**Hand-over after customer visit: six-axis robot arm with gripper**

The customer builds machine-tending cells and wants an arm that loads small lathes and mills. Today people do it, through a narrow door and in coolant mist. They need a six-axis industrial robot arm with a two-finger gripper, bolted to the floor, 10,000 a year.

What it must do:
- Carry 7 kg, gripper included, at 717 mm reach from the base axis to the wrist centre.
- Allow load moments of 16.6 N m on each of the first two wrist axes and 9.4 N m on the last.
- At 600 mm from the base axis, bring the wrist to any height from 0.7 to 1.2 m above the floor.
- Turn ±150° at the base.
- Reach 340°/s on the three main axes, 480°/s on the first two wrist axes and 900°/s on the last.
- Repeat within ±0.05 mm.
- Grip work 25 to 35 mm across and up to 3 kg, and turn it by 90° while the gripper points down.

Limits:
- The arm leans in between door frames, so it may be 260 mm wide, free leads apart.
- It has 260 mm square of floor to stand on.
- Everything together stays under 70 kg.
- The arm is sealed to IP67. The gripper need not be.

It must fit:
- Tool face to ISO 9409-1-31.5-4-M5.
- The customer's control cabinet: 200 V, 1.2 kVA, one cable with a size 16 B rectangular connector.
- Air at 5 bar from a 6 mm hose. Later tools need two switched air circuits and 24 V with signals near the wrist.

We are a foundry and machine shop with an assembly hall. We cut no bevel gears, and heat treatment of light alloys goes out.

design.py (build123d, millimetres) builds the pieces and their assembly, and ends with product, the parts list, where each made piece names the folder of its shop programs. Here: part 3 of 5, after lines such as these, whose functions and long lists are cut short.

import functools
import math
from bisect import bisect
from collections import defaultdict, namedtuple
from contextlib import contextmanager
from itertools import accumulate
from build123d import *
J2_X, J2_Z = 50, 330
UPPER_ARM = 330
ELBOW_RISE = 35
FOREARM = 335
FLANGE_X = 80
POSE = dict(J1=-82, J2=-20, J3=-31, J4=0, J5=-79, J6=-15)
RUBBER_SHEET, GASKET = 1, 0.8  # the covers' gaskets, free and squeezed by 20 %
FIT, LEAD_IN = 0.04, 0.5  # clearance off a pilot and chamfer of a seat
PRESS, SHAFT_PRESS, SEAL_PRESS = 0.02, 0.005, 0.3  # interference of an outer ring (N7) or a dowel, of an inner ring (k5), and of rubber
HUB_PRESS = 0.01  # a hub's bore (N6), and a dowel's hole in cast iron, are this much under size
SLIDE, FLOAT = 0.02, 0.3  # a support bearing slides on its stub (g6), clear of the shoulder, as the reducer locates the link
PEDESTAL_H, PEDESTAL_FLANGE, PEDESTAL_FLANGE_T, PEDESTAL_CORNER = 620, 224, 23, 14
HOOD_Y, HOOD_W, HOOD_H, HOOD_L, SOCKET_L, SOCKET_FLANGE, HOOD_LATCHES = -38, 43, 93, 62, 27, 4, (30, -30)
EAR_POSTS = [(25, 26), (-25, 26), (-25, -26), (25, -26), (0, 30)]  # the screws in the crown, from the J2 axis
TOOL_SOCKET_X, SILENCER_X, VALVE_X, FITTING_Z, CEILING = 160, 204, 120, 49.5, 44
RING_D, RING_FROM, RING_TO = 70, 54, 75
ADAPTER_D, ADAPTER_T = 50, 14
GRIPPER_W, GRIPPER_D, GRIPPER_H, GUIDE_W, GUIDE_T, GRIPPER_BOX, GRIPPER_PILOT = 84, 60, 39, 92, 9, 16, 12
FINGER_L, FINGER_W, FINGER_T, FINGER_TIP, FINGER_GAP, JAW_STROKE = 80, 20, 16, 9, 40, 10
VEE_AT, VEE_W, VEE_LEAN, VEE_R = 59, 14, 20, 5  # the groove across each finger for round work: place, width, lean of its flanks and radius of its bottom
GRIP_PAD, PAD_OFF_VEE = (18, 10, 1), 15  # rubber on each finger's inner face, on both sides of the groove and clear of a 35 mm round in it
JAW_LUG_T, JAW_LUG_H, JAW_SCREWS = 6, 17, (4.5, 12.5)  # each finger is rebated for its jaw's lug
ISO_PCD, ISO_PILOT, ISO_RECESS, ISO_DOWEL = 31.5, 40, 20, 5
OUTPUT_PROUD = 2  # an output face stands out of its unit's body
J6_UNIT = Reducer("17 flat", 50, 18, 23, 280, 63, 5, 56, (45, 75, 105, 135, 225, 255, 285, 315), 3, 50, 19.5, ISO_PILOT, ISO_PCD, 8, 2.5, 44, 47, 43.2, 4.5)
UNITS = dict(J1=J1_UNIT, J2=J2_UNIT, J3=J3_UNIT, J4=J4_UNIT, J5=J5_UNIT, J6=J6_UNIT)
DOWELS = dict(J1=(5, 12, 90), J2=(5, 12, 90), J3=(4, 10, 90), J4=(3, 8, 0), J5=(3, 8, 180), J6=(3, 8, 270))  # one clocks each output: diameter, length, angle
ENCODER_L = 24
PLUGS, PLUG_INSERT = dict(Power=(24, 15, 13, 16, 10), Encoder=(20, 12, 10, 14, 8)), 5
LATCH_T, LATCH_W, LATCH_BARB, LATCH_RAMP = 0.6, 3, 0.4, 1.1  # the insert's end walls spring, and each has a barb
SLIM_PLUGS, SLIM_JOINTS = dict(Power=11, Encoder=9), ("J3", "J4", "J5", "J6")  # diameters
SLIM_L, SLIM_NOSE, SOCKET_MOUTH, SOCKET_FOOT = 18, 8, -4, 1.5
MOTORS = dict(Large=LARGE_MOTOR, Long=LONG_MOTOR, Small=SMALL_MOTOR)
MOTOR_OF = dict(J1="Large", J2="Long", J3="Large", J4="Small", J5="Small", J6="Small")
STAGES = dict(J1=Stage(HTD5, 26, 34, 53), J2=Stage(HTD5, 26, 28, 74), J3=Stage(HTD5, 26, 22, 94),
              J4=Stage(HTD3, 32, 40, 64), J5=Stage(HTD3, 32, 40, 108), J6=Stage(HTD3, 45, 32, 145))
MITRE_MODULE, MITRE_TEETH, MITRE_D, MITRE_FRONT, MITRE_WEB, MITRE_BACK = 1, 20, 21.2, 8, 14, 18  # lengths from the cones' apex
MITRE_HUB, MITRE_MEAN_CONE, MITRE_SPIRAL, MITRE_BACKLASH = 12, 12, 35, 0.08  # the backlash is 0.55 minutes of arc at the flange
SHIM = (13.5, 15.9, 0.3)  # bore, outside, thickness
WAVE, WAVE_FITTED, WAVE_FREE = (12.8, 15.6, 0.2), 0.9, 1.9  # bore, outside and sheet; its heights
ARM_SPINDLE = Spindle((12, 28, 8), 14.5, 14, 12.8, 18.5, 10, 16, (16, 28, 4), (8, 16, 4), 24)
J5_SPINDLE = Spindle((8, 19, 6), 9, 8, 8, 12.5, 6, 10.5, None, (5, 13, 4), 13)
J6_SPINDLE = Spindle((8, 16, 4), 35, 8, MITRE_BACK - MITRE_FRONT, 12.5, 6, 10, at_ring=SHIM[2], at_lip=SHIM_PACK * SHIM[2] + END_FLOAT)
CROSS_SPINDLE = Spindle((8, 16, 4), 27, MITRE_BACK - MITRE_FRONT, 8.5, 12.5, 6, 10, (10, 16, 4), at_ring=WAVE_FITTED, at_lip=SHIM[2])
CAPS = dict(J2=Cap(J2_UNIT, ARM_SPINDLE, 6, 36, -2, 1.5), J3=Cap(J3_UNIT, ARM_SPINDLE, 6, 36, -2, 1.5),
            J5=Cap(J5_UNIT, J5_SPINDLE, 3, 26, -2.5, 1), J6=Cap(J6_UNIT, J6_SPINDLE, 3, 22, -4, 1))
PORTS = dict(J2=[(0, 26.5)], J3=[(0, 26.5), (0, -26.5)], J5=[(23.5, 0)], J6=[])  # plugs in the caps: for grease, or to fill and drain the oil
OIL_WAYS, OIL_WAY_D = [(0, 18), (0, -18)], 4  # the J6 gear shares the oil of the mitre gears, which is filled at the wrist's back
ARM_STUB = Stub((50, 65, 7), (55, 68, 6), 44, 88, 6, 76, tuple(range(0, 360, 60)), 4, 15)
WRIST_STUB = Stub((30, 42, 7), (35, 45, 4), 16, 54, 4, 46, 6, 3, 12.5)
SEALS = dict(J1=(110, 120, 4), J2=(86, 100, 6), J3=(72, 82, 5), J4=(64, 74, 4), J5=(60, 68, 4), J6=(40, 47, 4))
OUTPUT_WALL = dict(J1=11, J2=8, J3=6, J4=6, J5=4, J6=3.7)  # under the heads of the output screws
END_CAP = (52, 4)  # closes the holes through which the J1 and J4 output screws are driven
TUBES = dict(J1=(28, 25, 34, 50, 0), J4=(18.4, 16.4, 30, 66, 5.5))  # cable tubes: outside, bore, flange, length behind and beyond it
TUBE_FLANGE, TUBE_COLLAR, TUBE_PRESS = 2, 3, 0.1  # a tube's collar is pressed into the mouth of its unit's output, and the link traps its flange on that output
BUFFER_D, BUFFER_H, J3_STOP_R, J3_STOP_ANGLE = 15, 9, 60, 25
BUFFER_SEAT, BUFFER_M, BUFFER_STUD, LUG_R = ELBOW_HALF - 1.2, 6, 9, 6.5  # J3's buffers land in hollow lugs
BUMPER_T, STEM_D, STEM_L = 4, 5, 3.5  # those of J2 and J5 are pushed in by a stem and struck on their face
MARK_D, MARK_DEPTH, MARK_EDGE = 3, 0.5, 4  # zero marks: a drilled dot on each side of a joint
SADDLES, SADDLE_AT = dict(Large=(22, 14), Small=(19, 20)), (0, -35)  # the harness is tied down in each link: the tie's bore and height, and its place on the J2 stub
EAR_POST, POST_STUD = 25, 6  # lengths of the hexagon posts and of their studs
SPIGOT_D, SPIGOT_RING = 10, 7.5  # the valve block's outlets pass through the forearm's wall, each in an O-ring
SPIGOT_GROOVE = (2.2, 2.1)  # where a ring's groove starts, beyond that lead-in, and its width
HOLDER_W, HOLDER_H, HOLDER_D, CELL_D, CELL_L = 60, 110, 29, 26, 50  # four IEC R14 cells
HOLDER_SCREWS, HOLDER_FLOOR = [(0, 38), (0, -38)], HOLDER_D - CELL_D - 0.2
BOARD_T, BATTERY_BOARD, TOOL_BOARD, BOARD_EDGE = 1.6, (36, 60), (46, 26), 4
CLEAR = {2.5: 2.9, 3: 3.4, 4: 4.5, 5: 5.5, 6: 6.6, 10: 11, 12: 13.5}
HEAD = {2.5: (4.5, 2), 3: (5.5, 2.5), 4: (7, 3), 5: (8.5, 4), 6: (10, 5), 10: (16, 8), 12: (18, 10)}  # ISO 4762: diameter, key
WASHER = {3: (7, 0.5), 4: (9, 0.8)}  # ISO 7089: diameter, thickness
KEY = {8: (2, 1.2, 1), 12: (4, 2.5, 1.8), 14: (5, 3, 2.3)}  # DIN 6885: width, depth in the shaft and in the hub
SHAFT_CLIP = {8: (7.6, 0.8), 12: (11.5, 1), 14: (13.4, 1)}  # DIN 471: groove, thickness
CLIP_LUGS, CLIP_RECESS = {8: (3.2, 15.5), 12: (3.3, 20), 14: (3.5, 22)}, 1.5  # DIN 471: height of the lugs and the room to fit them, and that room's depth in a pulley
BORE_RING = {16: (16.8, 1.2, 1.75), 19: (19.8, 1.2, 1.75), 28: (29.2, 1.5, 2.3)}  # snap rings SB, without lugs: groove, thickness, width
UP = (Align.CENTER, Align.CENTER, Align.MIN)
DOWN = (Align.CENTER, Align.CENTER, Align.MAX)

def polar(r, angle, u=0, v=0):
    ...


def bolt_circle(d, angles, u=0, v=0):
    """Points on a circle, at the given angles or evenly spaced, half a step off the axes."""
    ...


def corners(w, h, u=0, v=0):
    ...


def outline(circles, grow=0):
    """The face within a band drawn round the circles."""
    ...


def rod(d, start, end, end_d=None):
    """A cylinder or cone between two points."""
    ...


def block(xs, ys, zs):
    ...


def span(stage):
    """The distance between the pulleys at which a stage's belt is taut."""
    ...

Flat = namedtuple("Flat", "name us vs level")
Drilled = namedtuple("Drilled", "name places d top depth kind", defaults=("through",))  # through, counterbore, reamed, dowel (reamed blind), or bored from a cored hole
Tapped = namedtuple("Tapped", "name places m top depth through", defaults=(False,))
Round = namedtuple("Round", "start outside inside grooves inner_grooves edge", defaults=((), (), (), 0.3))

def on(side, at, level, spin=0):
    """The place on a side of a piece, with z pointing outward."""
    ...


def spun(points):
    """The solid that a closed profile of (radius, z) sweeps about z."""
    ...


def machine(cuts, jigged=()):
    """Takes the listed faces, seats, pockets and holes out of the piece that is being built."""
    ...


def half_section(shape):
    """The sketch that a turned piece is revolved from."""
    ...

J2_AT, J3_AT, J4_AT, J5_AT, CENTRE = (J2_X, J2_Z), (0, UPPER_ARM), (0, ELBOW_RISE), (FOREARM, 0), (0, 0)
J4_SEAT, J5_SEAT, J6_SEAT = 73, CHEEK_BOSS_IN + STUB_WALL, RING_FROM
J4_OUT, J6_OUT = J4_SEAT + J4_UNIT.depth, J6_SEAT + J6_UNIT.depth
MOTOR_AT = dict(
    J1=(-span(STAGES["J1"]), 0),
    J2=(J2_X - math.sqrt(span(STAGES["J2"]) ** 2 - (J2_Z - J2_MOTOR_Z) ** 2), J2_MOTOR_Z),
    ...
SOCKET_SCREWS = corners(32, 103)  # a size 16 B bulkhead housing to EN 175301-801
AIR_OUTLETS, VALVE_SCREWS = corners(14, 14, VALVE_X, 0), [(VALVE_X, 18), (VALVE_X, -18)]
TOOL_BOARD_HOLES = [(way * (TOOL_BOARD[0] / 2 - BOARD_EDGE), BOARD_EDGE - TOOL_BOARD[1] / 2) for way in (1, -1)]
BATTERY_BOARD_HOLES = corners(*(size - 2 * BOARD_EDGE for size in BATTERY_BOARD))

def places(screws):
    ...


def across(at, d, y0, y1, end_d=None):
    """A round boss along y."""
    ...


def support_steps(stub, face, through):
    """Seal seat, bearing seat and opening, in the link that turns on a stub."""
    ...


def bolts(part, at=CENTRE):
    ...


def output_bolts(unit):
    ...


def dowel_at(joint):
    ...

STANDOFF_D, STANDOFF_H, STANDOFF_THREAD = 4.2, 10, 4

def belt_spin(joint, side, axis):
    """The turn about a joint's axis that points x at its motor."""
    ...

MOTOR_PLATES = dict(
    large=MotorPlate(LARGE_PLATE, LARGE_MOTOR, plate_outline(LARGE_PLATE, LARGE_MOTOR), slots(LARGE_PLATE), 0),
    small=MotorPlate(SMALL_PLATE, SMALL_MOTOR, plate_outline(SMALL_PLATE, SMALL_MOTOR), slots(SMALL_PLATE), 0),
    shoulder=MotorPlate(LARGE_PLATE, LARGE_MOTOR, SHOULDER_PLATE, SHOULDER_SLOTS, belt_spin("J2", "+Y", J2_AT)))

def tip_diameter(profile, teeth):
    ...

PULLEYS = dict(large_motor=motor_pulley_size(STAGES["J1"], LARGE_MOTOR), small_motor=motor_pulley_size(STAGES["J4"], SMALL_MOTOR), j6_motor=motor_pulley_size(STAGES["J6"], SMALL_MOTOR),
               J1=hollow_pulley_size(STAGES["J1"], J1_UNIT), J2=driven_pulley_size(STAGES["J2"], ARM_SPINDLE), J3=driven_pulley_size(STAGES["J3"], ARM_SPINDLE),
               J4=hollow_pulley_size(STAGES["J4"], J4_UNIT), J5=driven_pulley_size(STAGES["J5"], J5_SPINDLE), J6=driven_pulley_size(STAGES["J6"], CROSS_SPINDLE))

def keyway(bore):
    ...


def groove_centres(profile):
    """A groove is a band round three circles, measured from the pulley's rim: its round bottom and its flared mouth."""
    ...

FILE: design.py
def pulley(kind):
    p, teeth, blank, start, bore, screws = PULLEYS[kind]
    with BuildPart() as wheel:
        revolve(half_section(blank))
        with BuildSketch(Plane.XY.offset(start)):
            with PolarLocations(tip_diameter(p, teeth) / 2, teeth):
                add(outline([(*at, p.groove / 2) for at in groove_centres(p)]))
        extrude(amount=p.face, mode=Mode.SUBTRACT)
        if bore:
            add(keyway(bore), mode=Mode.SUBTRACT)
        else:
            with Locations(screws):
                Hole(CLEAR[3] / 2)
    return wheel.part


def make_large_motor_pulley():
    return pulley("large_motor")


def make_small_motor_pulley():
    return pulley("small_motor")


def make_j6_motor_pulley():
    return pulley("j6_motor")


def make_j1_pulley():
    return pulley("J1")


def make_j2_pulley():
    return pulley("J2")


def make_j3_pulley():
    return pulley("J3")


def make_j4_pulley():
    return pulley("J4")


def make_j5_pulley():
    return pulley("J5")


def make_j6_pulley():
    return pulley("J6")


# ================================================================ Shafts, caps, stubs and gears
SHAFT_END = 0.1  # diameters beyond a circlip


def shaft_blank(s):
    """z = 0 is the inner hub's shoulder. Hubs and inner rings are a tight fit; each hub also has a key and a circlip."""
    d, _, width = s.bearing
    groove, clip = SHAFT_CLIP[d]
    start, end = -s.inner - clip - SHAFT_END * d, s.span + s.outer + clip + SHAFT_END * d
    steps = [(d + SHAFT_PRESS, 0 if s.tail else width), (s.collar, s.span - width), (d + SHAFT_PRESS, end)]
    if s.tail:
        start, steps = -s.reach - s.tail[2], [(s.tail[0] + SHAFT_PRESS, -s.reach), (s.tail[0] + 2, start), *steps]
    return Round(start, steps, grooves=[(groove, -s.inner - clip - 0.1, clip + 0.1), (groove, s.span + s.outer, clip + 0.1)])


def key_places(s):
    return -s.inner / 2, s.span + s.outer / 2


def shaft(s):
    d = s.bearing[0]
    with BuildPart() as spindle:
        revolve(half_section(shaft_blank(s)))
        with BuildSketch(Plane.YZ.offset(d / 2 - KEY[d][1])):
            with Locations([(0, z) for z in key_places(s)]):
                SlotOverall(s.key, KEY[d][0], rotation=90)
        extrude(amount=d, mode=Mode.SUBTRACT)
    return spindle.part


def make_arm_input_shaft():
    return shaft(ARM_SPINDLE)


def make_j5_input_shaft():
    return shaft(J5_SPINDLE)


def make_j6_input_shaft():
    return shaft(J6_SPINDLE)


def make_cross_shaft():
    return shaft(CROSS_SPINDLE)


def bore_ring_level(s):
    """The snap ring's face in a shaft's housing."""
    return s.span - s.bearing[2] if s.tail else -s.at_ring


def bearing_bore(s, start, lip):
    """A bore for a shaft's bearings and seal, with a shoulder at the outer end and a groove for the snap ring, which a shim or wave washer holds on the groove's far wall."""
    d, outside, _ = s.bearing
    groove, ring, _ = BORE_RING[outside]
    shoulder, wall = start + s.span + s.at_lip, start + bore_ring_level(s) - ring - (0 if s.at_ring else 0.1)
    return dict(inside=[(outside, shoulder), (outside - (outside - d) / 4, shoulder + lip)], inner_grooves=[(groove, wall, ring + 0.1)])


def cap_blank(cap):
    end = cap.start + cap.spindle.span + cap.spindle.at_lip + cap.lip
    start, nose = (-2, []) if cap.spindle.tail else (cap.start - 2.5, [(cap.boss, -2)])
    return Round(start, [*nose, (cap.unit.recess - FIT, 0), (cap.unit.od, cap.t), (cap.boss - FIT, end)], **bearing_bore(cap.spindle, cap.start, cap.lip))


def cap_cuts(joint):
    cap = CAPS[joint]
    posts = [Tapped("cover posts", [(u, -v) for u, v in EAR_POSTS], 4, cap.t, cap.t + 3, True)] * (joint == "J2")
    ports = Tapped("plugs", PORTS[joint], 5, cap.t, cap.t + 3, True) if PORTS[joint] else Drilled("oil ways", OIL_WAYS, OIL_WAY_D, cap.t, cap.t + 2)
    return {"+Z": [Drilled("unit screws", bolts(cap.unit), CLEAR[cap.unit.m], cap.t, cap.t), *posts, ports]}


def input_cap(joint):
    with BuildPart() as cap:
        revolve(half_section(cap_blank(CAPS[joint])))
        machine(cap_cuts(joint))
    return cap.part


def make_j2_input_cap():
    return input_cap("J2")


def make_j3_input_cap():
    return input_cap("J3")


def make_j5_input_cap():
    return input_cap("J5")


def make_j6_input_cap():
    return input_cap("J6")


def stub_steps(stub):
    return -stub.track - stub.bearing[2], [(stub.bearing[0] - SLIDE, FLOAT - stub.track), (stub.seal[0] - FIT, 0), (stub.od, stub.t)]


CROSS_START = MITRE_BACK - J5_SEAT
ARM_STUB_BLANK = Round(*stub_steps(ARM_STUB), [(ARM_STUB.bore, ARM_STUB.t)], edge=0.8)
WRIST_STUB_BLANK = Round(stub_steps(WRIST_STUB)[0], [*stub_steps(WRIST_STUB)[1], (22, CROSS_START + CROSS_SPINDLE.span + CROSS_SPINDLE.at_lip + 1)], **bearing_bore(CROSS_SPINDLE, CROSS_START, 1))
ARM_STUB_CUTS = {"+Z": [Drilled("stub screws", bolts(ARM_STUB), CLEAR[4], ARM_STUB.t, ARM_STUB.t), Tapped("cover posts and harness saddle", [*EAR_POSTS, SADDLE_AT], 4, ARM_STUB.t, ARM_STUB.t, True)]}
WRIST_STUB_CUTS = {"+Z": [Drilled("stub screws", bolts(WRIST_STUB), CLEAR[3], WRIST_STUB.t, WRIST_STUB.t)]}


def make_arm_stub():
    with BuildPart() as stub:
        revolve(half_section(ARM_STUB_BLANK))
        machine(ARM_STUB_CUTS)
    return stub.part


def make_wrist_stub():
    with BuildPart() as stub:
        revolve(half_section(WRIST_STUB_BLANK))
        machine(WRIST_STUB_CUTS)
    return stub.part


def tube_blank(joint):
    outside, bore, flange, length, beyond = TUBES[joint]
    steps = [(outside, -TUBE_COLLAR), (UNITS[joint].bore + TUBE_PRESS, 0), (flange - 0.2, TUBE_FLANGE), *[(outside, TUBE_FLANGE + beyond)] * bool(beyond)]
    return Round(-length, steps, [(bore, TUBE_FLANGE + beyond)], edge=0.4)


def cable_tube(joint):
    with BuildPart() as tube:
        revolve(half_section(tube_blank(joint)))
    return tube.part


def make_j1_cable_tube():
    return cable_tube("J1")


def make_j4_cable_tube():
    return cable_tube("J4")

def mitre_gap(size, hand):
    """One tooth gap on the back cone of a 20 degree mitre gear, scaled toward the apex and turned along the spiral; hand is 1 right and -1 left."""
    cone, half_gap = MITRE_MODULE * MITRE_TEETH / math.sqrt(2), (math.pi * MITRE_MODULE + MITRE_BACKLASH) / 4
    turn = hand * math.degrees(math.sqrt(2) * math.tan(math.radians(MITRE_SPIRAL)) * math.log(size))
    at = lambda height, half: Vector(cone + height * MITRE_MODULE, half * math.sqrt(2), cone - height * MITRE_MODULE).rotate(Axis.Z, turn) * size / math.sqrt(2)
    left, right = ([at(height, way * (half_gap + flare * MITRE_MODULE)) for height, flare in ((-1.25, -0.22), (-0.04, 0), (1.2, 0.73))] for way in (1, -1))
    return Wire([Edge.make_three_point_arc(*left), Edge.make_line(left[2], right[2]), Edge.make_three_point_arc(*right[::-1]), Edge.make_line(right[0], left[0])])


def mitre_gear(hand):
    tip = math.tan(math.radians(45) + math.atan(math.sqrt(2) / MITRE_TEETH))  # the face cone
    bore, hub, toe = (CROSS_SPINDLE.bearing[0] - HUB_PRESS) / 2, MITRE_HUB / 2, MITRE_FRONT - 1.2
    with BuildPart() as gear:
        with BuildSketch(Plane.XZ):
            Polygon((bore, MITRE_FRONT), (hub - 0.2, MITRE_FRONT), (hub + 1, toe), (toe * tip, toe), (MITRE_D / 2, MITRE_D / 2 / tip),
                    (MITRE_D / 2, MITRE_WEB), (hub, MITRE_WEB), (hub, MITRE_BACK), (bore, MITRE_BACK), align=None)
        revolve()
        with PolarLocations(0, MITRE_TEETH, 90 / MITRE_TEETH):
            add(Solid.make_loft([mitre_gap(size / 100, hand) for size in range(64, 130, 8)]), mode=Mode.SUBTRACT)
        add(keyway(CROSS_SPINDLE.bearing[0]), mode=Mode.SUBTRACT)
    return gear.part


# ================================================================ Wrist ring, tool flange and hand
RING_T, FLANGE_T = RING_TO - RING_FROM, FLANGE_X - J6_OUT
FLANGE_SPIGOT, ISO_DEPTH, DOWEL_L, DOWEL_PROUD = 12, 4, 24, 4
DOWEL_AT, GRIPPER_SCREWS = (0, ISO_PCD / 2), bolt_circle(41, (70, 110, 250, 290))
RING_SEAL, RING_HEADS = RING_T - SEALS["J6"][2] - LEAD_IN, 3.2  # the seal's shoulder, and the depth of the screws' pockets, which end 2.5 over the oil side
RING_BLANK = Round(0, [(RING_D, RING_T)], [(J6_UNIT.body, J6_UNIT.depth - J6_UNIT.proud + 0.3), (SEALS["J6"][1] - 3, RING_SEAL), (SEALS["J6"][1], RING_T)], edge=LEAD_IN)
RING_CUTS = {"+Z": [Drilled("unit screws", bolts(J6_UNIT), CLEAR[3], RING_T, RING_T), Drilled("screw heads", bolts(J6_UNIT), 6, RING_T, RING_HEADS, "counterbore"),
                    Drilled("zero mark, opposite the dowel", [(0, J6_UNIT.pcd / 2)], MARK_D, RING_T, 0.5, "counterbore")]}
FLANGE_BLANK = Round(-2, [(FLANGE_SPIGOT - FIT, 0), (ISO_PILOT, FLANGE_T)], [(6, FLANGE_T - ISO_DEPTH), (ISO_RECESS, FLANGE_T)])
FLANGE_CUTS = {"+Z": [Drilled("output screws", output_bolts(J6_UNIT), CLEAR[J6_UNIT.out_m], FLANGE_T, FLANGE_T),
                      Drilled("screw heads", output_bolts(J6_UNIT), 5, FLANGE_T, FLANGE_T - OUTPUT_WALL["J6"], "counterbore"),
                      Drilled("J6 dowel", [dowel_at("J6")], DOWELS["J6"][0] + SLIDE, FLANGE_T, FLANGE_T, "reamed"),
                      Drilled("dowel hole", [DOWEL_AT], ISO_DOWEL, FLANGE_T, FLANGE_T, "reamed"), Tapped("tool screws", bolt_circle(ISO_PCD, 4), 5, FLANGE_T, FLANGE_T, True)]}
ADAPTER_SPIGOT = ISO_RECESS - FIT - SLIDE  # it also gives the room that the dowel lacks in the flange's ISO 9409 hole
ADAPTER_BLANK = Round(1 - ISO_DEPTH, [(ADAPTER_SPIGOT, 0), (ADAPTER_D, ADAPTER_T)], [(GRIPPER_PILOT, ADAPTER_T)], edge=LEAD_IN)
ADAPTER_CUTS = {"+Z": [Drilled("tool screws", bolt_circle(ISO_PCD, 4), CLEAR[5], ADAPTER_T, ADAPTER_T), Drilled("screw heads", bolt_circle(ISO_PCD, 4), 9.5, ADAPTER_T, 5.8, "counterbore"),
                       Drilled("dowel hole", [DOWEL_AT], ISO_DOWEL - PRESS, ADAPTER_T, ADAPTER_T, "reamed"), Tapped("gripper screws", GRIPPER_SCREWS, 4, ADAPTER_T, ADAPTER_T, True)]}
VEE_BOTTOM = (VEE_W / 2 * math.tan(math.radians(VEE_LEAN)), VEE_AT)
FINGER_OUTLINE = [(0, 0), (FINGER_T, 0), (FINGER_T, FINGER_L / 4), (FINGER_TIP, FINGER_L), (0, FINGER_L), (0, VEE_AT + VEE_W / 2), VEE_BOTTOM, (0, VEE_AT - VEE_W / 2)]
FINGER_CUTS = {"+X": [Flat("rebate", (0, JAW_LUG_H), (-FINGER_W / 2, FINGER_W / 2), FINGER_T - JAW_LUG_T),
                      Tapped("jaw screws", [(y, 0) for y in JAW_SCREWS], 4, FINGER_T - JAW_LUG_T, FINGER_T - JAW_LUG_T, True)]}


def make_wrist_ring():
    with BuildPart() as ring:
        revolve(half_section(RING_BLANK))
        machine(RING_CUTS)
    return ring.part


def make_tool_flange():
    with BuildPart() as flange:
        revolve(half_section(FLANGE_BLANK))
        machine(FLANGE_CUTS)
    return flange.part


def make_gripper_adapter():
    with BuildPart() as adapter:
        revolve(half_section(ADAPTER_BLANK))
        machine(ADAPTER_CUTS)
    return adapter.part


def make_finger():
    with BuildPart() as finger:
        with BuildSketch() as profile:
            Polygon(*FINGER_OUTLINE, align=None)
            fillet(profile.vertices().sort_by_distance(VEE_BOTTOM)[0], VEE_R)
        extrude(amount=FINGER_W / 2, both=True)
        machine(FINGER_CUTS)
    return finger.part


def make_finger_pad():
    with BuildPart() as pad:
        with BuildSketch():
            RectangleRounded(*GRIP_PAD[:2], 2)
        extrude(amount=GRIP_PAD[2])
    return pad.part


# ================================================================ Circuit boards
def bare_board(size, holes):
    with BuildPart() as board:
        Box(*size, BOARD_T, align=UP)
        with Locations(holes):
            Hole(1.6)
    return board.part


def make_battery_board():
    return bare_board(BATTERY_BOARD, BATTERY_BOARD_HOLES)


def make_tool_board():
    return bare_board(TOOL_BOARD, TOOL_BOARD_HOLES)


# ================================================================ Bought units
def ring_section(start, outside, inside=()):
    return half_section(Round(start, outside, inside))


def generator_span(cap):
    """Where the wave generator's bearing lies in its unit."""
    top = cap.unit.flange + cap.start
    return top - cap.spindle.inner, top - 3


def thread_depth(unit):
    return 1.5 * unit.out_m + 2


def shaft_tip(cap):
    return cap.unit.flange + cap.start + shaft_blank(cap.spindle).start


def cup_floor(cap):
    """The flexspline's floor lies behind the output's threads and clear of the input shaft's end."""
    floor = thread_depth(cap.unit) + cap.unit.proud - cap.unit.depth
    return floor if cap.spindle.tail else min(floor, shaft_tip(cap) - 0.4)


def reducer_housing(joint):
    """Flange, circular spline and outer race of the crossed roller bearing."""
    u, (low, high) = CAPS[joint].unit, generator_span(CAPS[joint])
    race_end = low if u.out > u.pd else cup_floor(CAPS[joint]) - 1.2
    with BuildPart() as housing:
        revolve(ring_section(u.proud - u.depth, [(u.body - FIT, 0), (u.od, u.flange)], [(u.out + 0.4, race_end), (u.pd + 0.2, high), (u.recess, u.flange)]))
        with BuildSketch(Plane.XY.offset(u.flange)):
            Circle(u.ring / 2 + 1.7)
            Circle(u.ring / 2 - 0.2, mode=Mode.SUBTRACT)
        extrude(amount=-1.2, mode=Mode.SUBTRACT)
        with Locations(bolts(u)):
            Hole(CLEAR[u.m] / 2)
    return housing.part


def reducer_output(joint):
    """Inner race and output flange, with the flexspline's cup."""
    cap, (dowel, length, _), (dowel_x, dowel_y) = CAPS[joint], DOWELS[joint], dowel_at(joint)
    u, high, back, tail, tip = cap.unit, generator_span(cap)[1], cup_floor(cap), cap.spindle.tail, shaft_tip(cap)
    with BuildPart() as output:
        revolve(ring_section(-u.depth, [(u.out - FIT, back - 0.9 * (u.pd > u.out)), (u.pd - 0.2, high)]))
        with Locations((0, 0, back)):
            Cylinder(u.pd / 2 - 0.7, u.depth, align=UP, mode=Mode.SUBTRACT)
        with Locations([(x, -y, -u.depth) for x, y in output_bolts(u)]):
            Cylinder(u.out_m / 2, thread_depth(u), align=UP, mode=Mode.SUBTRACT)
        with Locations((dowel_x, -dowel_y, -u.depth)):
            Cylinder((dowel - PRESS) / 2, length / 2, align=UP, mode=Mode.SUBTRACT)
        if tail:  # the seat of the input shaft's second bearing
            add(rod(tail[1] + 6, (0, 0, -u.depth), (0, 0, tip + tail[2])))
            add(rod(tail[1], (0, 0, tip - 0.5), (0, 0, high)), mode=Mode.SUBTRACT)
        else:
            add(rod(FLANGE_SPIGOT, (0, 0, -u.depth), (0, 0, 3 - u.depth)), mode=Mode.SUBTRACT)
    return output.part


def wave_generator(joint):
    cap, (low, high) = CAPS[joint], generator_span(CAPS[joint])
    bore, pd = cap.spindle.bearing[0], cap.unit.pd
    with BuildPart() as generator:
        revolve(ring_section(low, [(pd - 1.8, high), (cap.spindle.hub, high + 3)], [(bore - HUB_PRESS, high + 3)]))
        with BuildSketch(Plane.XY.offset(high)):  # between the races of its thin bearing
            Circle(0.44 * pd)
            Circle(0.38 * pd, mode=Mode.SUBTRACT)
        extrude(amount=-2, mode=Mode.SUBTRACT)
        add(keyway(bore), mode=Mode.SUBTRACT)
    return generator.part


def hollow_housing(u):
    face = u.depth - OUTPUT_PROUD
    with BuildPart() as housing:
        revolve(ring_section(-u.back, [(u.pilot - FIT, 0), (u.od, u.flange), (u.body - FIT, face)], [(u.end_d + 0.6, 2), (u.out + 0.4, face)]))
        with Locations(bolts(u)):
            Hole(CLEAR[u.m] / 2)
    return housing.part


def hollow_output(joint):
    """Its mouth closes in over the end of the input sleeve, and carries the cable tube."""
    u, (dowel, length, _) = UNITS[joint], DOWELS[joint]
    with BuildPart() as output:
        revolve(ring_section(2.3, [(u.out - FIT, u.depth)], [(u.bore + 5.6, u.depth - TUBE_COLLAR), (u.bore, u.depth)]))
        with Locations([(*at, u.depth) for at in output_bolts(u)]):
            Cylinder(u.out_m / 2, thread_depth(u) + 1, align=DOWN, mode=Mode.SUBTRACT)
        with Locations((*dowel_at(joint), u.depth)):
            Cylinder((dowel + SLIDE) / 2, length / 2 + 1, align=DOWN, mode=Mode.SUBTRACT)
    return output.part


def hollow_input(u):
    end = u.depth - TUBE_COLLAR - 1
    with BuildPart() as sleeve:
        revolve(ring_section(-u.end, [(u.end_d - FIT, 1.5), (u.bore + 5, end)], [(u.bore, end)]))
        with Locations([(*at, -u.end) for at in bolt_circle(u.end_pcd, 6)]):
            Cylinder(1.5, 7, align=UP, mode=Mode.SUBTRACT)
    return sleeve.part


def motor_sections(m):
    """Where stator and brake end behind the flange's face, and how far the flats on brake and encoder lie from the axis."""
    return ENCODER_L + 0.4 * m.face - m.length, ENCODER_L - m.length, 0.4 * m.face


def motor_socket(m, kind):
    """A plug's seat, with x the way that its lead leaves."""
    stator, brake, flat = motor_sections(m)
    return on("+X", (0, (stator + brake) / 2 if kind == "Power" else brake - 7), flat, 180)


def plug_insert(kind, play=0):
    """One corner is cut off, as a key. Without play, it is the room that the motor leaves for it."""
    *_, length, width = PLUGS[kind]
    end, tip = (length - play) / 2, play - PLUG_INSERT
    with BuildPart() as insert:
        Box(length - play, width - play, PLUG_INSERT - play, align=DOWN)
        chamfer(insert.edges().filter_by(Axis.Z).sort_by_distance((length, width, 0))[0], 2)
        with BuildSketch(Plane.XZ):
            catch = LATCH_RAMP - PLUG_INSERT
            Polygon((end, tip), *[(end + LATCH_BARB, tip)] * (not play), (end + LATCH_BARB, catch), (end, catch), align=None)
            mirror(about=Plane.YZ)
        extrude(amount=LATCH_W / 2 - play, both=True)
        if play:
            with GridLocations(2 * end - 3 * LATCH_T, 0, 2, 1):
                Box(LATCH_T, width, PLUG_INSERT, align=DOWN, mode=Mode.SUBTRACT)
    return insert.part


def motor_case(m):
    stator = motor_sections(m)[0]
    with BuildPart() as case:
        with BuildSketch():
            RectangleRounded(m.face, m.face, m.m)
        extrude(amount=stator)
        with Locations((0, 0, -m.flange)):
            with PolarLocations(m.pcd / 2 + m.m, 4, 45):  # flutes for the screws' heads
                Cylinder(2 * m.m + 0.2, m.length, align=DOWN, mode=Mode.SUBTRACT)
        Cylinder(m.pilot / 2, m.pilot_h - 0.5, align=UP)
        with Locations((0, 0, -m.flange)):
            Cylinder(m.face / 4 + 0.5, -stator, align=DOWN, mode=Mode.SUBTRACT)
        Hole(m.shaft / 2 + 1.6)
        with PolarLocations(m.pcd / 2, 4, 45):
            Hole(CLEAR[m.m] / 2)
    return case.part


def motor_rotor(m, wheel):
    stator, brake, _ = motor_sections(m)
    (groove, clip), (width, depth, _), seat = SHAFT_CLIP[m.shaft], KEY[m.shaft], wheel.blank.inside[0][1]
    steps = [(m.shaft / 2, brake), (m.shaft, stator - 2), (0.65 * m.face, stator - 0.5), (m.shaft, stator + 3), (m.face / 2, -m.flange - 3),
             (m.shaft + 3, m.pilot_h), (m.shaft + SHAFT_PRESS, seat + clip + SHAFT_END * m.shaft)]  # encoder stub, brake disc, magnets, shoulder and shaft
    with BuildPart() as rotor:
        revolve(half_section(Round(brake - 6, steps, grooves=[(groove, seat, clip + 0.1)])))
        with BuildSketch(Plane.YZ.offset(m.shaft / 2 - depth)):
            with Locations((0, (m.pilot_h + seat) / 2)):
                SlotOverall(seat - m.pilot_h - 2, width, rotation=90)
        extrude(amount=width)
    return rotor.part


def motor_brake(m):
    (stator, brake, flat), socket = motor_sections(m), motor_socket(m, "Power") * plug_insert("Power")
    with BuildPart() as coil:
        revolve(ring_section(brake, [(0.93 * m.face, stator)], [(m.shaft + 0.2, stator - 2.3), (0.7 * m.face, stator)]))
        split(bisect_by=Plane.YZ.offset(flat), keep=Keep.BOTTOM)
        add(socket, mode=Mode.SUBTRACT)
    return coil.part


def motor_encoder(m):
    (_, brake, flat), socket = motor_sections(m), motor_socket(m, "Encoder") * plug_insert("Encoder")
    with BuildPart() as cap:
        revolve(half_section(Round(-m.length, [(0.9 * m.face, brake)], edge=1)))
        add(rod(0.4 * m.face, (0, 0, brake), (0, 0, brake - 8)), mode=Mode.SUBTRACT)
        Box(2 * flat, m.face, 2 * m.length, mode=Mode.INTERSECT)
        add(socket, mode=Mode.SUBTRACT)
    return cap.part


def fitting(m, length, steps, bore=0):
    """A plug, socket or air fitting on a male thread; steps are its body above the seat."""
    with BuildPart() as part:
        revolve(ring_section(-length, [(m, 0), *steps], [(bore, steps[-1][1])] * bool(bore)))
    return part.part


def motor_plug(kind):
    insert = plug_insert(kind, 0.1)
    with BuildPart() as plug:
        Box(*PLUGS[kind][:3], align=UP)
        fillet(plug.edges().group_by(Axis.Z)[-1], 2)
        add(insert)
    return plug.part


def socket_mouth(kind):
    """Where a slim plug meets its angled socket, with z the way that its lead leaves."""
    return on("+X", (0, SOCKET_FOOT + 0.5 + SLIM_PLUGS[kind] / 2), SOCKET_MOUTH)


def slim_nose(kind, play=0):
    """It has a flat, as a key."""
    r = (SLIM_PLUGS[kind] - 2 - play) / 2
    with BuildPart() as nose:
        Cylinder(r, SLIM_NOSE - play, align=DOWN)
        split(bisect_by=Plane.YZ.offset(r - 0.8), keep=Keep.BOTTOM)
    return nose.part


def angled_socket(kind):
    insert, room, mouth = plug_insert(kind, 0.1), socket_mouth(kind) * slim_nose(kind), Plane(socket_mouth(kind))
    with BuildPart() as socket:
        Box(*PLUGS[kind][:2], SOCKET_FOOT, align=UP)
        with BuildSketch(mouth):
            RectangleRounded(SLIM_PLUGS[kind] + 2, SLIM_PLUGS[kind] + 2, 2)
        extrude(amount=-SLIM_NOSE - 2)
        add(room, mode=Mode.SUBTRACT)
        add(insert)
    return socket.part


def slim_plug(kind):
    d, nose = SLIM_PLUGS[kind], slim_nose(kind, 0.1)
    with BuildPart() as plug:
        revolve(ring_section(0, [(d, SLIM_L - 5), (d - 3, SLIM_L)]))
        add(nose)
    return plug.part


INLET_L = 16


def make_air_inlet():
    return fitting(8, 10, [(14, 5), (12, INLET_L)], 3)


SILENCER_TAIL = 2  # its barb is drawn only as far as the tube leaves it bare


def make_silencer():
    with BuildPart() as silencer:
        revolve(ring_section(CEILING - FITTING_Z - SILENCER_TAIL, [(3.8, CEILING - FITTING_Z), (5, 0), (10, 3), (18, 13)], [(2.2, 13)]))
    return silencer.part


def make_tool_socket():
    return fitting(12, FITTING_Z - CEILING, [(18, 2.5), (12, 7)])


def make_end_cap():
    with BuildPart() as cap:
        revolve(half_section(Round(0, [(END_CAP[0] + SEAL_PRESS, END_CAP[1])], edge=LEAD_IN)))
        Cylinder(END_CAP[0] / 2 - 2, END_CAP[1] - 1.5, align=UP, mode=Mode.SUBTRACT)
    return cap.part


def dowel(d, length):
    with BuildPart() as pin:
        revolve(half_section(Round(0, [(d, length)], edge=d / 10)))
    return pin.part


def belt(stage):
    """Round the driven pulley at the origin and the motor's pulley on +x."""
    p, c = stage.profile, span(stage)
    r1, r2 = (n * p.pitch / math.tau for n in (stage.driven, stage.driver))
    a, length = math.asin((r1 - r2) / c), stage.teeth * p.pitch
    wrap, run = r1 * (math.pi / 2 + a), c * math.cos(a)

    def point(s, h):  # s along the pitch line from the far side of the driven pulley, h outside it
        s = (s + length / 2) % length - length / 2
        side, s = math.copysign(1, s), abs(s)
        if s < wrap:
            return -(r1 + h) * math.cos(s / r1), side * (r1 + h) * math.sin(s / r1)
        if s < wrap + run:
            return (r1 + h) * math.sin(a) + (s - wrap) * math.cos(a), side * ((r1 + h) * math.cos(a) - (s - wrap) * math.sin(a))
        return c + (r2 + h) * math.cos((length / 2 - s) / r2), side * (r2 + h) * math.sin((length / 2 - s) / r2)

    tooth = [(-0.48, 0), (-0.42, 0.55), (-0.18, 0.9), (0.18, 0.9), (0.42, 0.55), (0.48, 0)]
    with BuildPart() as loop:
        with BuildSketch():
            add(outline([(0, 0, r1), (c, 0, r2)], p.back))
            Polygon(*[point(k * p.pitch + u * p.groove, -p.pld - h * p.depth) for k in range(stage.teeth) for u, h in tooth][::-1], align=None, mode=Mode.SUBTRACT)
        extrude(amount=p.width)
    return loop.part


def outer_ring(size):
    """With the balls and both seals."""
    d, outside, width = size
    race = (outside - d) / 4
    with BuildPart() as ring:
        revolve(half_section(Round(0, [(outside, width)], [(outside - race, 0.4), (d + race + 0.1, width - 0.4), (outside - race, width)], edge=0.2)))
        with Locations((0, 0, width / 2)):
            Torus(d / 2 + 0.85 * race, 0.55 * race)
    return ring.part


def inner_ring(size):
    d, outside, width = size
    race = (outside - d) / 4
    with BuildPart() as ring:
        revolve(half_section(Round(0, [(d + race, width)], [(d, width)], edge=0.2)))
        with Locations((0, 0, width / 2)):
            Torus(d / 2 + 0.85 * race, 0.55 * race + 0.04, mode=Mode.SUBTRACT)
    return ring.part


def lip_seal(size):
    d, outside, width = size
    r, out = d / 2, (outside + SEAL_PRESS) / 2
    with BuildPart() as seal:
        with BuildSketch(Plane.XZ):
            Polygon((out, 0), (out, width), (r + 0.8, width), (r - 0.2, 0.3 * width), (r + 0.6, 0.3), (r + 1.4, 0.3), (r + 1.6, width - 1.2), (out - 1.2, width - 1.2), (out - 1.2, 0), align=None)
        revolve()
    return seal.part


def o_ring(bore):
    with BuildPart() as ring:
        Torus(bore / 2 + 0.75, 0.75)
    return ring.part


def circlip(inside, outside, thickness, lug=0):
    with BuildPart() as clip:
        with BuildSketch():
            if lug:
                Circle(inside / 2 + lug)
                Rectangle(outside, 0.85 * inside, align=(Align.MAX, Align.CENTER), mode=Mode.INTERSECT)
            Circle(outside / 2)
            Circle(inside / 2, mode=Mode.SUBTRACT)
            Rectangle(outside, inside / 4, align=(Align.MAX, Align.CENTER), mode=Mode.SUBTRACT)
            if lug:
                with Locations(bolt_circle(inside + lug, (158, 202))):
                    Circle(lug / 5, mode=Mode.SUBTRACT)
        extrude(amount=thickness)
    return clip.part


def shaft_circlip(d, lugs=True):
    return circlip(SHAFT_CLIP[d][0], 1.2 * d + 1, SHAFT_CLIP[d][1], CLIP_LUGS[d][0] * lugs)


def bore_ring(d):
    groove, thickness, width = BORE_RING[d]
    return circlip(groove - 2 * width, groove, thickness)


def parallel_key(spindle):
    d, length = spindle.bearing[0], spindle.key
    with BuildPart() as key:
        with BuildSketch():
            SlotOverall(length, KEY[d][0], rotation=90)
        extrude(amount=KEY[d][0])
    return key.part


def hexagon(flats, z0, z1):
    return Solid.extrude(Face(Wire.make_polygon([(*polar(flats / math.sqrt(3), a), z0) for a in range(0, 360, 60)])), (0, 0, z1 - z0))


def cap_screw(m, length):
    with BuildPart() as screw:
        revolve(ring_section(-length, [(m, 0), (HEAD[m][0], m)]))
        add(hexagon(HEAD[m][1], 0.45 * m, m), mode=Mode.SUBTRACT)
    return screw.part


def washer_screw(m, length):
    outside, t = WASHER[m]
    with BuildPart() as screw:
        add(Pos(0, 0, t) * cap_screw(m, length))
        Cylinder(outside / 2, t, align=UP)
    return screw.part


def sealing_screw(m, length):
    rim, top = (0.95 * m, 0.3), (0.45 * m, 0.55 * m)
    with BuildPart() as screw:
        with BuildSketch(Plane.XZ):
            with BuildLine():
                Polyline(top, (0, top[1]), (0, -length), (m / 2, -length), (m / 2, 0), (rim[0], 0), rim)
                RadiusArc(rim, top, -m)
            make_face()
        revolve()
        add(hexagon((m + 1) / 2, 0.22 * m, top[1]), mode=Mode.SUBTRACT)
    return screw.part


def make_clinch_standoff():
    with BuildPart() as standoff:
        Cylinder(STANDOFF_D / 2, STANDOFF_H, align=UP)
        with Locations((0, 0, STANDOFF_H)):
            Hole(1.5, STANDOFF_THREAD)
    return standoff.part


TAG_T, TAG_L, TAG_Z = 0.8, 18.3, 2.5


def make_earth_terminal():
    with BuildPart() as terminal:
        Cylinder(4.25, TAG_T, align=UP)
        add([block((0, 9), (-2, 2), (0, TAG_T)), rod(4.9, (7.8, 0, TAG_Z), (TAG_L, 0, TAG_Z))])
        Hole(2.15)
    return terminal.part


def make_earth_nut():
    with BuildPart() as nut:
        add([hexagon(7, 0, 3.2), rod(6.6, (0, 0, 3.2), (0, 0, 5), 5.6)])
        Hole(2)
    return nut.part


def screw_plug():
    with BuildPart() as plug:
        revolve(ring_section(-5, [(5, 0)]))
        add(hexagon(2.5, -2, 0), mode=Mode.SUBTRACT)
    return plug.part


def washer(bore, outside, thickness):
    with BuildPart() as disc:
        Cylinder(outside / 2, thickness, align=UP)
        Hole(bore / 2)
    return disc.part


def make_wave_washer():
    bore, outside, sheet = WAVE
    rise = (WAVE_FITTED - sheet) / 2
    edges = [Edge.make_spline([(*polar(d / 2, a), rise + polar(rise, 3 * a)[0]) for a in range(0, 360, 10)], periodic=True) for d in (bore, outside)]
    with BuildPart() as spring:
        extrude(Face.make_surface_from_curves(*edges), amount=sheet, dir=(0, 0, 1))
    return spring.part


def post(m, length):
    with BuildPart() as spacer:
        add(hexagon(HEAD[m][0], 0, length))
        Cylinder(m / 2, POST_STUD, align=DOWN)
        add(rod(m, (0, 0, length), (0, 0, length - 10)), mode=Mode.SUBTRACT)
    return spacer.part


def harness_saddle(bore, height):
    with BuildPart() as saddle:
        revolve(ring_section(-5, [(4, 0), (9, height - bore / 2)]))
        add(across((0, height), bore + 2.4, -2.4, 2.4))
        add(across((0, height), bore - 0.1, -6, 6), mode=Mode.SUBTRACT)
    return saddle.part


def make_buffer():
    with BuildPart() as pin:
        revolve(half_section(Round(-BUFFER_STUD, [(BUFFER_M, 0), (BUFFER_D, BUFFER_H)], edge=0.5)))
        add(hexagon(4, BUFFER_H - 4, BUFFER_H), mode=Mode.SUBTRACT)
    return pin.part


def make_bumper():
    with BuildPart() as bumper:
        revolve(half_section(Round(-STEM_L, [(STEM_D + SEAL_PRESS, 0), (BUFFER_D, BUMPER_T)], edge=0.5)))
    return bumper.part


def make_bulkhead_socket():
    with BuildPart() as socket:
        with BuildSketch():
            RectangleRounded(HOOD_W, HOOD_H + 20, 4)
        extrude(amount=SOCKET_FLANGE)
        with BuildSketch():
            RectangleRounded(HOOD_W, HOOD_H, 4)
        extrude(amount=SOCKET_L)
        Box(32, 78, 10, align=DOWN)  # the contact insert
        with Locations([(way * (HOOD_W / 2 + 1), v, SOCKET_L - 9) for way in (1, -1) for v in HOOD_LATCHES]):
            Box(2, 18, 16)  # the locking levers
        with Locations(SOCKET_SCREWS):
            Hole(CLEAR[4] / 2)
    return socket.part


GLAND_AT, GLAND_NECK, GLAND_NUT, GLAND_BOOT = on("-Y", (0, HOOD_L - 19), HOOD_H / 2), 6, 12, 14


def make_connector_hood():
    with BuildPart() as hood:
        Box(HOOD_W, HOOD_H, HOOD_L, align=UP)
        fillet(hood.edges() - hood.edges().group_by(Axis.Z)[0], 4)
        with Locations(GLAND_AT):
            Cylinder(14, GLAND_NECK, align=UP)
        with Locations([on(side, (v, 6), HOOD_W / 2) for side in ("+X", "-X") for v in HOOD_LATCHES]):
            Cylinder(4, 3, align=UP)  # the locking studs
    return hood.part


def make_hood_gland():
    with BuildPart() as gland:
        add(hexagon(24, 0, GLAND_NUT - 4))
        Cylinder(11, GLAND_NUT, align=UP)
        fillet(gland.edges().sort_by(Axis.Z)[-1], 1)
    return gland.part


def cable_boot(d, end_d, length):
    with BuildPart() as boot:
        Cone(d / 2, end_d / 2, length, align=UP)
    return boot.part


CELL_PLACES = corners(CELL_D + 2, CELL_L + 2)


def make_battery_holder():
    with BuildPart() as holder:
        with BuildSketch():
            RectangleRounded(HOLDER_W, HOLDER_H, 4)
        extrude(amount=HOLDER_D)
        with Locations([(*at, HOLDER_D) for at in CELL_PLACES]):
            Box(CELL_D + 0.2, CELL_L, CELL_D + 0.2, align=DOWN, mode=Mode.SUBTRACT)
        with Locations([(*at, HOLDER_D) for at in HOLDER_SCREWS]):
            CounterBoreHole(CLEAR[3] / 2, 3, HOLDER_D - HOLDER_FLOOR)
    return holder.part


def make_cell():
    with BuildPart() as cell:
        revolve(ring_section(-CELL_L / 2, [(CELL_D, CELL_L / 2 - 1.5), (7, CELL_L / 2)]))
    return cell.part


VALVE_L, VALVE_H, VALVE_SADDLE_X = 32, 24, VALVE_X - 11


def make_valve_block():
    with BuildPart() as spigot:
        revolve(half_section(Round(-1, [(SPIGOT_D - 0.2, FITTING_Z - CEILING)], [(5, FITTING_Z - CEILING)], [(SPIGOT_D - 2.4, *SPIGOT_GROOVE)])))
    with BuildPart() as valves:
        Box(VALVE_L, 44, 10, align=DOWN)
        Box(VALVE_L, 29, VALVE_H, align=DOWN)
        with Locations([(u - VALVE_X, v) for u, v in AIR_OUTLETS]):
            add(spigot.part)
        with Locations([(u - VALVE_X, v) for u, v in VALVE_SCREWS + AIR_OUTLETS]):
            Cylinder(1.5, 7, align=DOWN, mode=Mode.SUBTRACT)
        with Locations((VALVE_SADDLE_X - VALVE_X, 0, -VALVE_H)):
            Cylinder(2, 6, align=UP, mode=Mode.SUBTRACT)
    return valves.part


PLUG_L, PLUG_Z, CLIP_Z, COUPLING_L = 20, 10, 5, 40


def make_tool_plug():
    with BuildPart() as plug:
        revolve(half_section(Round(0, [(15, 6), (13, PLUG_Z + 5)], edge=1)))
        add(rod(9, (0, 0, PLUG_Z), (-PLUG_L, 0, PLUG_Z)))
        Cylinder(6, 5.5, align=UP, mode=Mode.SUBTRACT)
    return plug.part


def make_cable_clip():
    with BuildPart() as clip:
        Box(9, 12, 2 * CLIP_Z, align=UP)
        fillet(clip.edges().filter_by(Axis.X).group_by(Axis.Z)[-1], 4)
        add(rod(5.6, (-6, 0, CLIP_Z), (6, 0, CLIP_Z)), mode=Mode.SUBTRACT)
    return clip.part


def make_cable_coupling():
    with BuildPart() as coupling:
        Box(14, 12, 3, align=(Align.MIN, Align.CENTER, Align.MIN))
        add(on("+X", (0, CLIP_Z + 1), 0) * spun([(0, 0), (5, 0), (5, 16), (4.4, 17), (5, 18), (5, 30), (3.4, COUPLING_L), (0, COUPLING_L)]))
    return coupling.part


JAW_L, JAW_END, JAW_TOP = 32, GUIDE_W / 2 - 2, GRIPPER_H + GUIDE_T + 1
JAW_BACK, JAW_HOLES = FINGER_GAP / 2 + FINGER_T, [(0, JAW_TOP + z) for z in JAW_SCREWS]
GRIPPER_SCREW_SEAT, PINION_D, PINION_Z = GRIPPER_H - 2, 12, GRIPPER_H - 6


def make_gripper_body():
    with BuildPart() as gripper:
        with BuildSketch():
            RectangleRounded(GRIPPER_W, GRIPPER_D, 2)
        extrude(amount=GRIPPER_H)
        with BuildSketch(Plane.XY.offset(GRIPPER_H)):
            with Locations((0, GRIPPER_BOX / 2 + 2)):
                RectangleRounded(GUIDE_W, GRIPPER_D + GRIPPER_BOX - 4, 4)
        extrude(amount=GUIDE_T)
        Cylinder((GRIPPER_PILOT - FIT) / 2, 3, align=DOWN)
        with Locations(DOWEL_AT):
            Cylinder(ISO_DOWEL / 2, DOWEL_PROUD + 1, align=UP, mode=Mode.SUBTRACT)
        for way in (1, -1):  # the jaws' T-slots
            travel = way * (JAW_END - JAW_L - JAW_STROKE), way * JAW_END
            add([block(travel, (-11.05, 11.05), (GRIPPER_H - 0.05, GRIPPER_H + 5.05)), block(travel, (-8.05, 8.05), (GRIPPER_H, JAW_TOP))], mode=Mode.SUBTRACT)
        add(block((-JAW_L, JAW_L), (-11.05, 11.05), (PINION_Z - 0.1, GRIPPER_H)), mode=Mode.SUBTRACT)  # the racks' channel
        add(rod(6 + FIT, (0, 0, PINION_Z), (0, 0, PINION_Z - 20.1)), mode=Mode.SUBTRACT)
        with Locations([(*at, GRIPPER_H + GUIDE_T) for at in GRIPPER_SCREWS]):
            CounterBoreHole(CLEAR[4] / 2, 3.75, GRIPPER_H + GUIDE_T - GRIPPER_SCREW_SEAT)
    return gripper.part


def make_gripper_controller():
    with BuildPart() as box:
        with BuildSketch():
            with Locations((0, (GRIPPER_D + GRIPPER_BOX) / 2)):
                RectangleRounded(GRIPPER_W, GRIPPER_BOX, 2)
        extrude(amount=GRIPPER_H)
    return box.part


def make_gripper_pinion():
    with BuildPart() as pinion:
        revolve(ring_section(PINION_Z - 20, [(6, PINION_Z), (PINION_D, GRIPPER_H - 0.1)]))
    return pinion.part


def make_gripper_jaw():
    rack = (PINION_D / 2 + 0.1, 11)
    with BuildPart() as jaw:
        add([block((JAW_END - JAW_L, JAW_END), (-11, 11), (GRIPPER_H, GRIPPER_H + 5)), block((JAW_END - JAW_L, JAW_END), (-8, 8), (GRIPPER_H, JAW_TOP))])
        add([block((-JAW_STROKE, JAW_L - 2), rack, (PINION_Z, GRIPPER_H - 0.5)), block((JAW_END - JAW_L, JAW_L - 2), rack, (GRIPPER_H - 1, GRIPPER_H))])  # its rack
        add(block((JAW_BACK - JAW_LUG_T, JAW_BACK), (-8, 8), (JAW_TOP, JAW_TOP + JAW_LUG_H - 0.2)))
        machine({"+X": [Drilled("finger screws", JAW_HOLES, CLEAR[4], JAW_BACK, JAW_LUG_T)]})
    return jaw.part


# ================================================================ Where every copy goes, in the order of assembly
FRAME = {"base": Pos(0, 0, PEDESTAL_H) * Rot(0, 0, -90)}
FRAME["shoulder"] = FRAME["base"] * Rot(0, 0, POSE["J1"])
FRAME["upper arm"] = FRAME["shoulder"] * Pos(J2_X, 0, J2_Z) * Rot(0, POSE["J2"], 0)
FRAME["elbow"] = FRAME["upper arm"] * Pos(0, 0, UPPER_ARM) * Rot(0, -POSE["J3"], 0)
FRAME["forearm"] = FRAME["elbow"] * Pos(0, 0, ELBOW_RISE) * Rot(POSE["J4"], 0, 0)
FRAME["wrist"] = FRAME["forearm"] * Pos(FOREARM, 0, 0) * Rot(0, -POSE["J5"], 0)
FRAME["hand"] = FRAME["wrist"] * Rot(POSE["J6"], 0, 0)
LINKS = list(FRAME)
spots, bodies, joins, joints, couples, cables, benches, plugs, motors = defaultdict(list), {link: [] for link in LINKS}, [], [], [], [], [[]], {}, {}


def at_link(link, side, at, level, spin=0):
    return FRAME[link] * on(side, at, level, spin)


def point(place, *xyz):
    return (place * Pos(*xyz)).position


def heading(place, *xyz):
    return point(place, *xyz) - place.position


def lay(piece, body, place):
    spots[piece].append(place)
    bodies.setdefault(body, []).append(name := f"{piece}-{len(spots[piece])}")
    return name


def step(names, place, travel, way=1):
    """travel is a length along the place's z, or a list of moves from the seat outward."""
    route = {"path": [heading(place, *move) for move in travel]} if isinstance(travel, list) else {"from": heading(place, 0, 0, way), "travel": travel}
    benches[-1].append({"put": names, **route})


def put(piece, body, place, travel=40, way=1, press=None):
    """One copy, which comes along its own z."""
    step([name := lay(piece, body, place)], place, travel, way)
    joins.extend([[name, press, "press"]] * bool(press))
    return name


def put_all(piece, body, place, pattern, level=0, travel=30):
    step(names := [lay(piece, body, place * Pos(*at, level)) for at in pattern], place, travel)
    return names


def put_on(piece, link, side, pattern, level, travel=30):
    step([lay(piece, link, at_link(link, side, at, level)) for at in pattern], at_link(link, side, CENTRE, 0), travel)


@contextmanager
def aside(name, place, travel, way=1):
    """What is put together on a bench and then goes in as one."""
    benches.append([])
    yield
    steps = benches.pop()
    benches[-1].append({"group": name, "steps": steps})
    step(["@" + name], place, travel, way)


def hinge(name, carrier, place, **more):
    joints.append({"name": name, "type": "hinge", "on": carrier, "moves": name, "at": place.position, "axis": heading(place, 0, 0, 1), **more})


def size_name(size):
    return "x".join(map(str, size))


def put_bearing(size, outer_body, inner_body, place, way=1):
    rings = [lay(f"Bearing {size_name(size)} {ring} ring", body, place) for ring, body in (("outer", outer_body), ("inner", inner_body))]
    step(rings, place, 35, way)
    return rings


def put_seal(size, link, side, level, housing):
    put(f"Lip seal {size_name(size)}", link, at_link(link, side, CENTRE, level), 20, press=housing)


def put_link(piece, link, drive_side, drive_face, seal, stub=None, support_face=0):
    """A link's casting, with the seals and the support bearing that are pressed into it."""
    casting = put(piece, link, FRAME[link])
    put_seal(seal, link, drive_side, drive_face - seal[2] - 0.5, casting)
    if stub:
        side, seats = {"+Y": "-Y", "-Y": "+Y"}[drive_side], support_steps(stub, support_face, 0)
        outer, _ = put_bearing(stub.bearing, link, LINKS[LINKS.index(link) - 1], at_link(link, side, CENTRE, seats[1][1]))
        joins.append([outer, casting, "press"])
        put_seal(stub.seal, link, side, seats[0][1], casting)

def put_spindle(s, piece, body, place, housing, link, housing_place, inner_hub, outer_hub):
    """A shaft with its bearings, seal, shims and wave washer in their housing, and a key, hub and circlip at each end."""
    d, outside, width = s.bearing
    spindle = put(piece, body, place)
    press_on = lambda size, carrier, level, way: joins.append([put_bearing(size, carrier, body, place * Pos(0, 0, level), way)[1], spindle, "press"])
    packing = {SHIM[2]: "Bearing shim", WAVE_FITTED: "Wave washer"}
    press_on(s.bearing, link, s.span - width, 1)
    for k in range(round(s.at_lip / SHIM[2])):
        put("Bearing shim", link, place * Pos(0, 0, s.span + k * SHIM[2]), 20)
    case = put(housing, link, housing_place, 70)
    put_ring = lambda: put(f"Bore snap ring {outside}", link, place * Pos(0, 0, bore_ring_level(s) - BORE_RING[outside][1]), 40, -1)
    if s.tail:
        put_ring()
    if s.seal:
        put(f"Lip seal {size_name(s.seal)}", link, place * Pos(0, 0, 0.5 if s.tail else width + 2), 40, -1, case)
    if not s.tail:
        press_on(s.bearing, link, 0, -1)
        put(packing[s.at_ring], link, place * Pos(0, 0, -s.at_ring), 20, -1)
        put_ring()
    hubs = []
    for (hub, hub_place, hub_way), key, clip, way in zip((inner_hub, outer_hub), key_places(s), (-s.inner - SHAFT_CLIP[d][1], s.span + s.outer), (-1, 1)):
        put(f"Key {KEY[d][0]}x{s.key}", body, place * on("+X", (0, key), d / 2 - KEY[d][1]), [(0, 0, KEY[d][1] + 0.2), (0, 25 * way, 0)])
        hubs.append(put(hub, body, hub_place, 35, hub_way, spindle))
        put(f"Shaft {'snap ring' if 'mitre gear' in hub else 'circlip'} {d}", body, place * Pos(0, 0, clip), 20, way)
    if s.tail:
        press_on(s.tail, LINKS[LINKS.index(link) + 1], -s.reach - s.tail[2], -1)
    return hubs


def put_bumpers(link, seats):
    for seat in seats:
        put("Bumper", link, FRAME[link] * seat, 10, press=f"{link.capitalize()}-1")


def put_motor(joint, link, side, axis, face, kind, plug_spin, wheel, wheel_body, travel=130):
    """A motor on its plate with its pulley, the belt, the plate's screws and the plugs. J1 and J4 come from behind."""
    stage, (plate, _, _, slot_places, _), rotor = STAGES[joint], MOTOR_PLATES[kind], f"{joint} rotor"
    model, motor = MOTOR_OF[joint], MOTORS[MOTOR_OF[joint]]
    size, way, spin = "J6" if joint == "J6" else "Small" if kind == "small" else "Large", -1 if joint in ("J1", "J4") else 1, belt_spin(joint, side, axis)
    place = at_link(link, side, MOTOR_AT[joint], face)
    case, turned, sheet = place * Rot(0, 0, plug_spin), place * Rot(0, 0, spin + stage.teeth % 2 * 180 / stage.driver), place * Rot(0, 0, 90 * (joint in ("J3", "J4")))
    with aside(f"{joint} motor", place, travel, way):
        parts = [lay(f"{model} motor {part}", link, case) for part in ("stator", "brake", "encoder")] + [lay(f"{model} motor rotor", rotor, turned)]
        step(parts, place, 40)
        put(f"{kind.capitalize()} motor plate", link, sheet)
        put_all(f"Screw M{motor.m}x{motor.flange + plate.t}", link, place * Rot(180, 0, 0), bolt_circle(motor.pcd, 4), motor.flange, motor.length + 10)
        driver = put(f"{size} motor pulley", rotor, turned, press=parts[3])  # it is warmed and shrunk on, which spares the motor's bearings
        put(f"Shaft circlip {motor.shaft}", rotor, turned * Pos(0, 0, PULLEYS[f"{size.lower()}_motor"].blank.inside[0][1]), 10)
    loop = lay(f"{joint} belt", link, at_link(link, side, axis, face + stage.profile.plane - stage.profile.width / 2, spin))
    benches[-1].append({"put": [loop], "in_place": "wound"})  # the belt is endless, and is slipped over the pulleys while the motor is slid in
    put_all(f"Washer screw M{plate.m}x{2 * plate.m + 4}", link, sheet * (Pos(0, 0, plate.t) if way > 0 else Rot(180, 0, 0)), slot_places)
    for lead, (length, width, height, *_) in PLUGS.items():
        socket, behind = case * motor_socket(motor, lead), motor.length + motor_socket(motor, lead).position.Z + width
        way_out = [(0, 0, -behind), (-36, 0, 0), (0, 0, -90)] if joint in ("J2", "J3") else [(0, 0, -60)]
        step([latched := lay(f"{lead} {'socket' if joint in SLIM_JOINTS else 'plug'}", link, socket)], case, [(PLUG_INSERT + 0.5, 0, 0), *way_out])
        joins.append([latched, parts[1 if lead == "Power" else 2], "snap"])
        if joint in SLIM_JOINTS:
            step([lay(f"Slim {lead.lower()} plug", link, mouth := socket * socket_mouth(lead))], case, [(0, -SLIM_NOSE - 0.5, 0), *way_out])
            plugs[joint, lead] = mouth * Pos(0, 0, SLIM_L)
        else:
            plugs[joint, lead] = socket * on("+X", (0, height / 2), length / 2)
    hinge(rotor, link, place)
    couples.append({"follows": rotor, "drive": wheel_body, "between": [driver, wheel], "belt": loop})
    motors[joint] = [parts[0], parts[3]]


def put_dowel(joint, link, face, holder, way=1):
    """face: an output's face, with z pointing out of it."""
    d, length, _ = DOWELS[joint]
    put(f"Dowel {d}x{length}", link, face * Pos(*dowel_at(joint), -length / 2), 20, way, holder)


def put_hollow_unit(joint, unit, link, place, spin):
    """A hollow unit with its pulley, screwed into its link."""
    body, turned, moved, output = f"{joint} input", place * Rot(0, 0, spin), LINKS[LINKS.index(link) + 1], place * Rot(0, 0, POSE[joint])
    with aside(f"{joint} unit", place, 70):
        parts = [lay(f"{joint} reducer housing", link, place), lay(f"{joint} reducer output", moved, output), lay(f"{joint} reducer input", body, turned)]
        step(parts, place, 40)
        wheel = put(f"{joint} pulley", body, end := turned * Pos(0, 0, -unit.end) * Rot(180, 0, 0))
        put_all("Screw M3x16" if joint == "J1" else "Screw M3x12", body, end, PULLEYS[joint].screws, STAGES[joint].profile.face)
    put_all("Screw M4x14" if joint == "J1" else "Screw M3x16", link, place, bolts(unit), unit.flange)
    hinge(body, link, place)
    couples.append({"follows": body, "drive": joint, "ratio": -unit.ratio, "between": [parts[2], parts[1]], "unit": True})
    return wheel


def put_reducer(joint, link, place, output_place, way=1):
    """A unit with its dowel and O-ring."""
    unit, moved = UNITS[joint], LINKS[LINKS.index(link) + 1]
    with aside(f"{joint} unit", place, 70, way):
        step([lay(f"{joint} reducer housing", link, place), lay(f"{joint} reducer output", moved, output_place)], place, 70)
        put_dowel(joint, moved, output_place * Rot(180, 0, 0) * Pos(0, 0, unit.depth), f"{joint} reducer output-1")
        put(f"O-ring {unit.ring}x1.5", link, place * Pos(0, 0, unit.flange - 0.6))


def put_input(joint, link, place, spin, piece, hub, sense, way=1):
    """An input cap with its shaft, wave generator and pulley or gear."""
    cap, body = CAPS[joint], f"{joint} input"
    turned = place * Rot(0, 0, spin)
    start = turned * Pos(0, 0, cap.unit.flange + cap.start)
    outer = start * Pos(0, 0, cap.spindle.span)
    with aside(f"{joint} input cap", place, 70, way):
        generator, wheel = put_spindle(cap.spindle, piece, body, start, f"{joint} input cap", link, place * Pos(0, 0, cap.unit.flange), (f"{joint} wave generator", turned, -1),
                                       (hub, outer, 1) if way > 0 else (hub, outer * Pos(0, 0, MITRE_BACK) * Rot(180, 0, 0), -1))
    hinge(body, link, place)
    couples.append({"follows": body, "drive": joint, "ratio": -sense * cap.unit.ratio, "between": [generator, f"{joint} reducer output-1"], "unit": True})
    return wheel


def put_fork_drive(joint, link, side, axis, seat, sense, piece, hub, output_screw, unit_screw):
    """The unit goes in through one ear of a fork, and its output screws are driven through the other."""
    cap, moved, place = CAPS[joint], LINKS[LINKS.index(link) + 1], at_link(link, side, axis, seat)
    put_reducer(joint, link, place, output := at_link(moved, side, CENTRE, seat))
    heads = output * Rot(180, 0, 0) * Pos(0, 0, cap.unit.depth + OUTPUT_WALL[joint])
    for x, y in output_bolts(cap.unit):
        put(output_screw, moved, heads * Pos(x, y), [(0, 0, 2 * cap.unit.out_m + 5), (-x / 5, -y / 5, 0), (0, 0, 160)])
    wheel = put_input(joint, link, place, belt_spin(joint, side, axis), piece, hub, sense)
    put_all(unit_screw, link, place, bolts(cap.unit), cap.unit.flange + cap.t, 45)
    put_all("Screw plug", link, place, PORTS[joint], cap.unit.flange + cap.t, 40)
    return wheel


def put_covers(name, link, seat, screws, screw, floor, sheet=RUBBER_SHEET, gap=GASKET):
    for side, hand, way in (("-Y", "Right", 1), ("+Y", "Left", -1)):
        put(f"{name.capitalize()} gasket", link, at_link(link, "-Y", CENTRE, way * (seat + gap / 2) - sheet / 2), 40, way)
        put("Forearm cover" if name == "forearm" else f"{hand} {name} cover", link, at_link(link, side, CENTRE, seat + gap))
        put_on(screw, link, side, places(screws), seat + gap + floor, 40)


# Pedestal, and the base with the J1 drive
put("Pedestal", "base", Location())
anchors = []
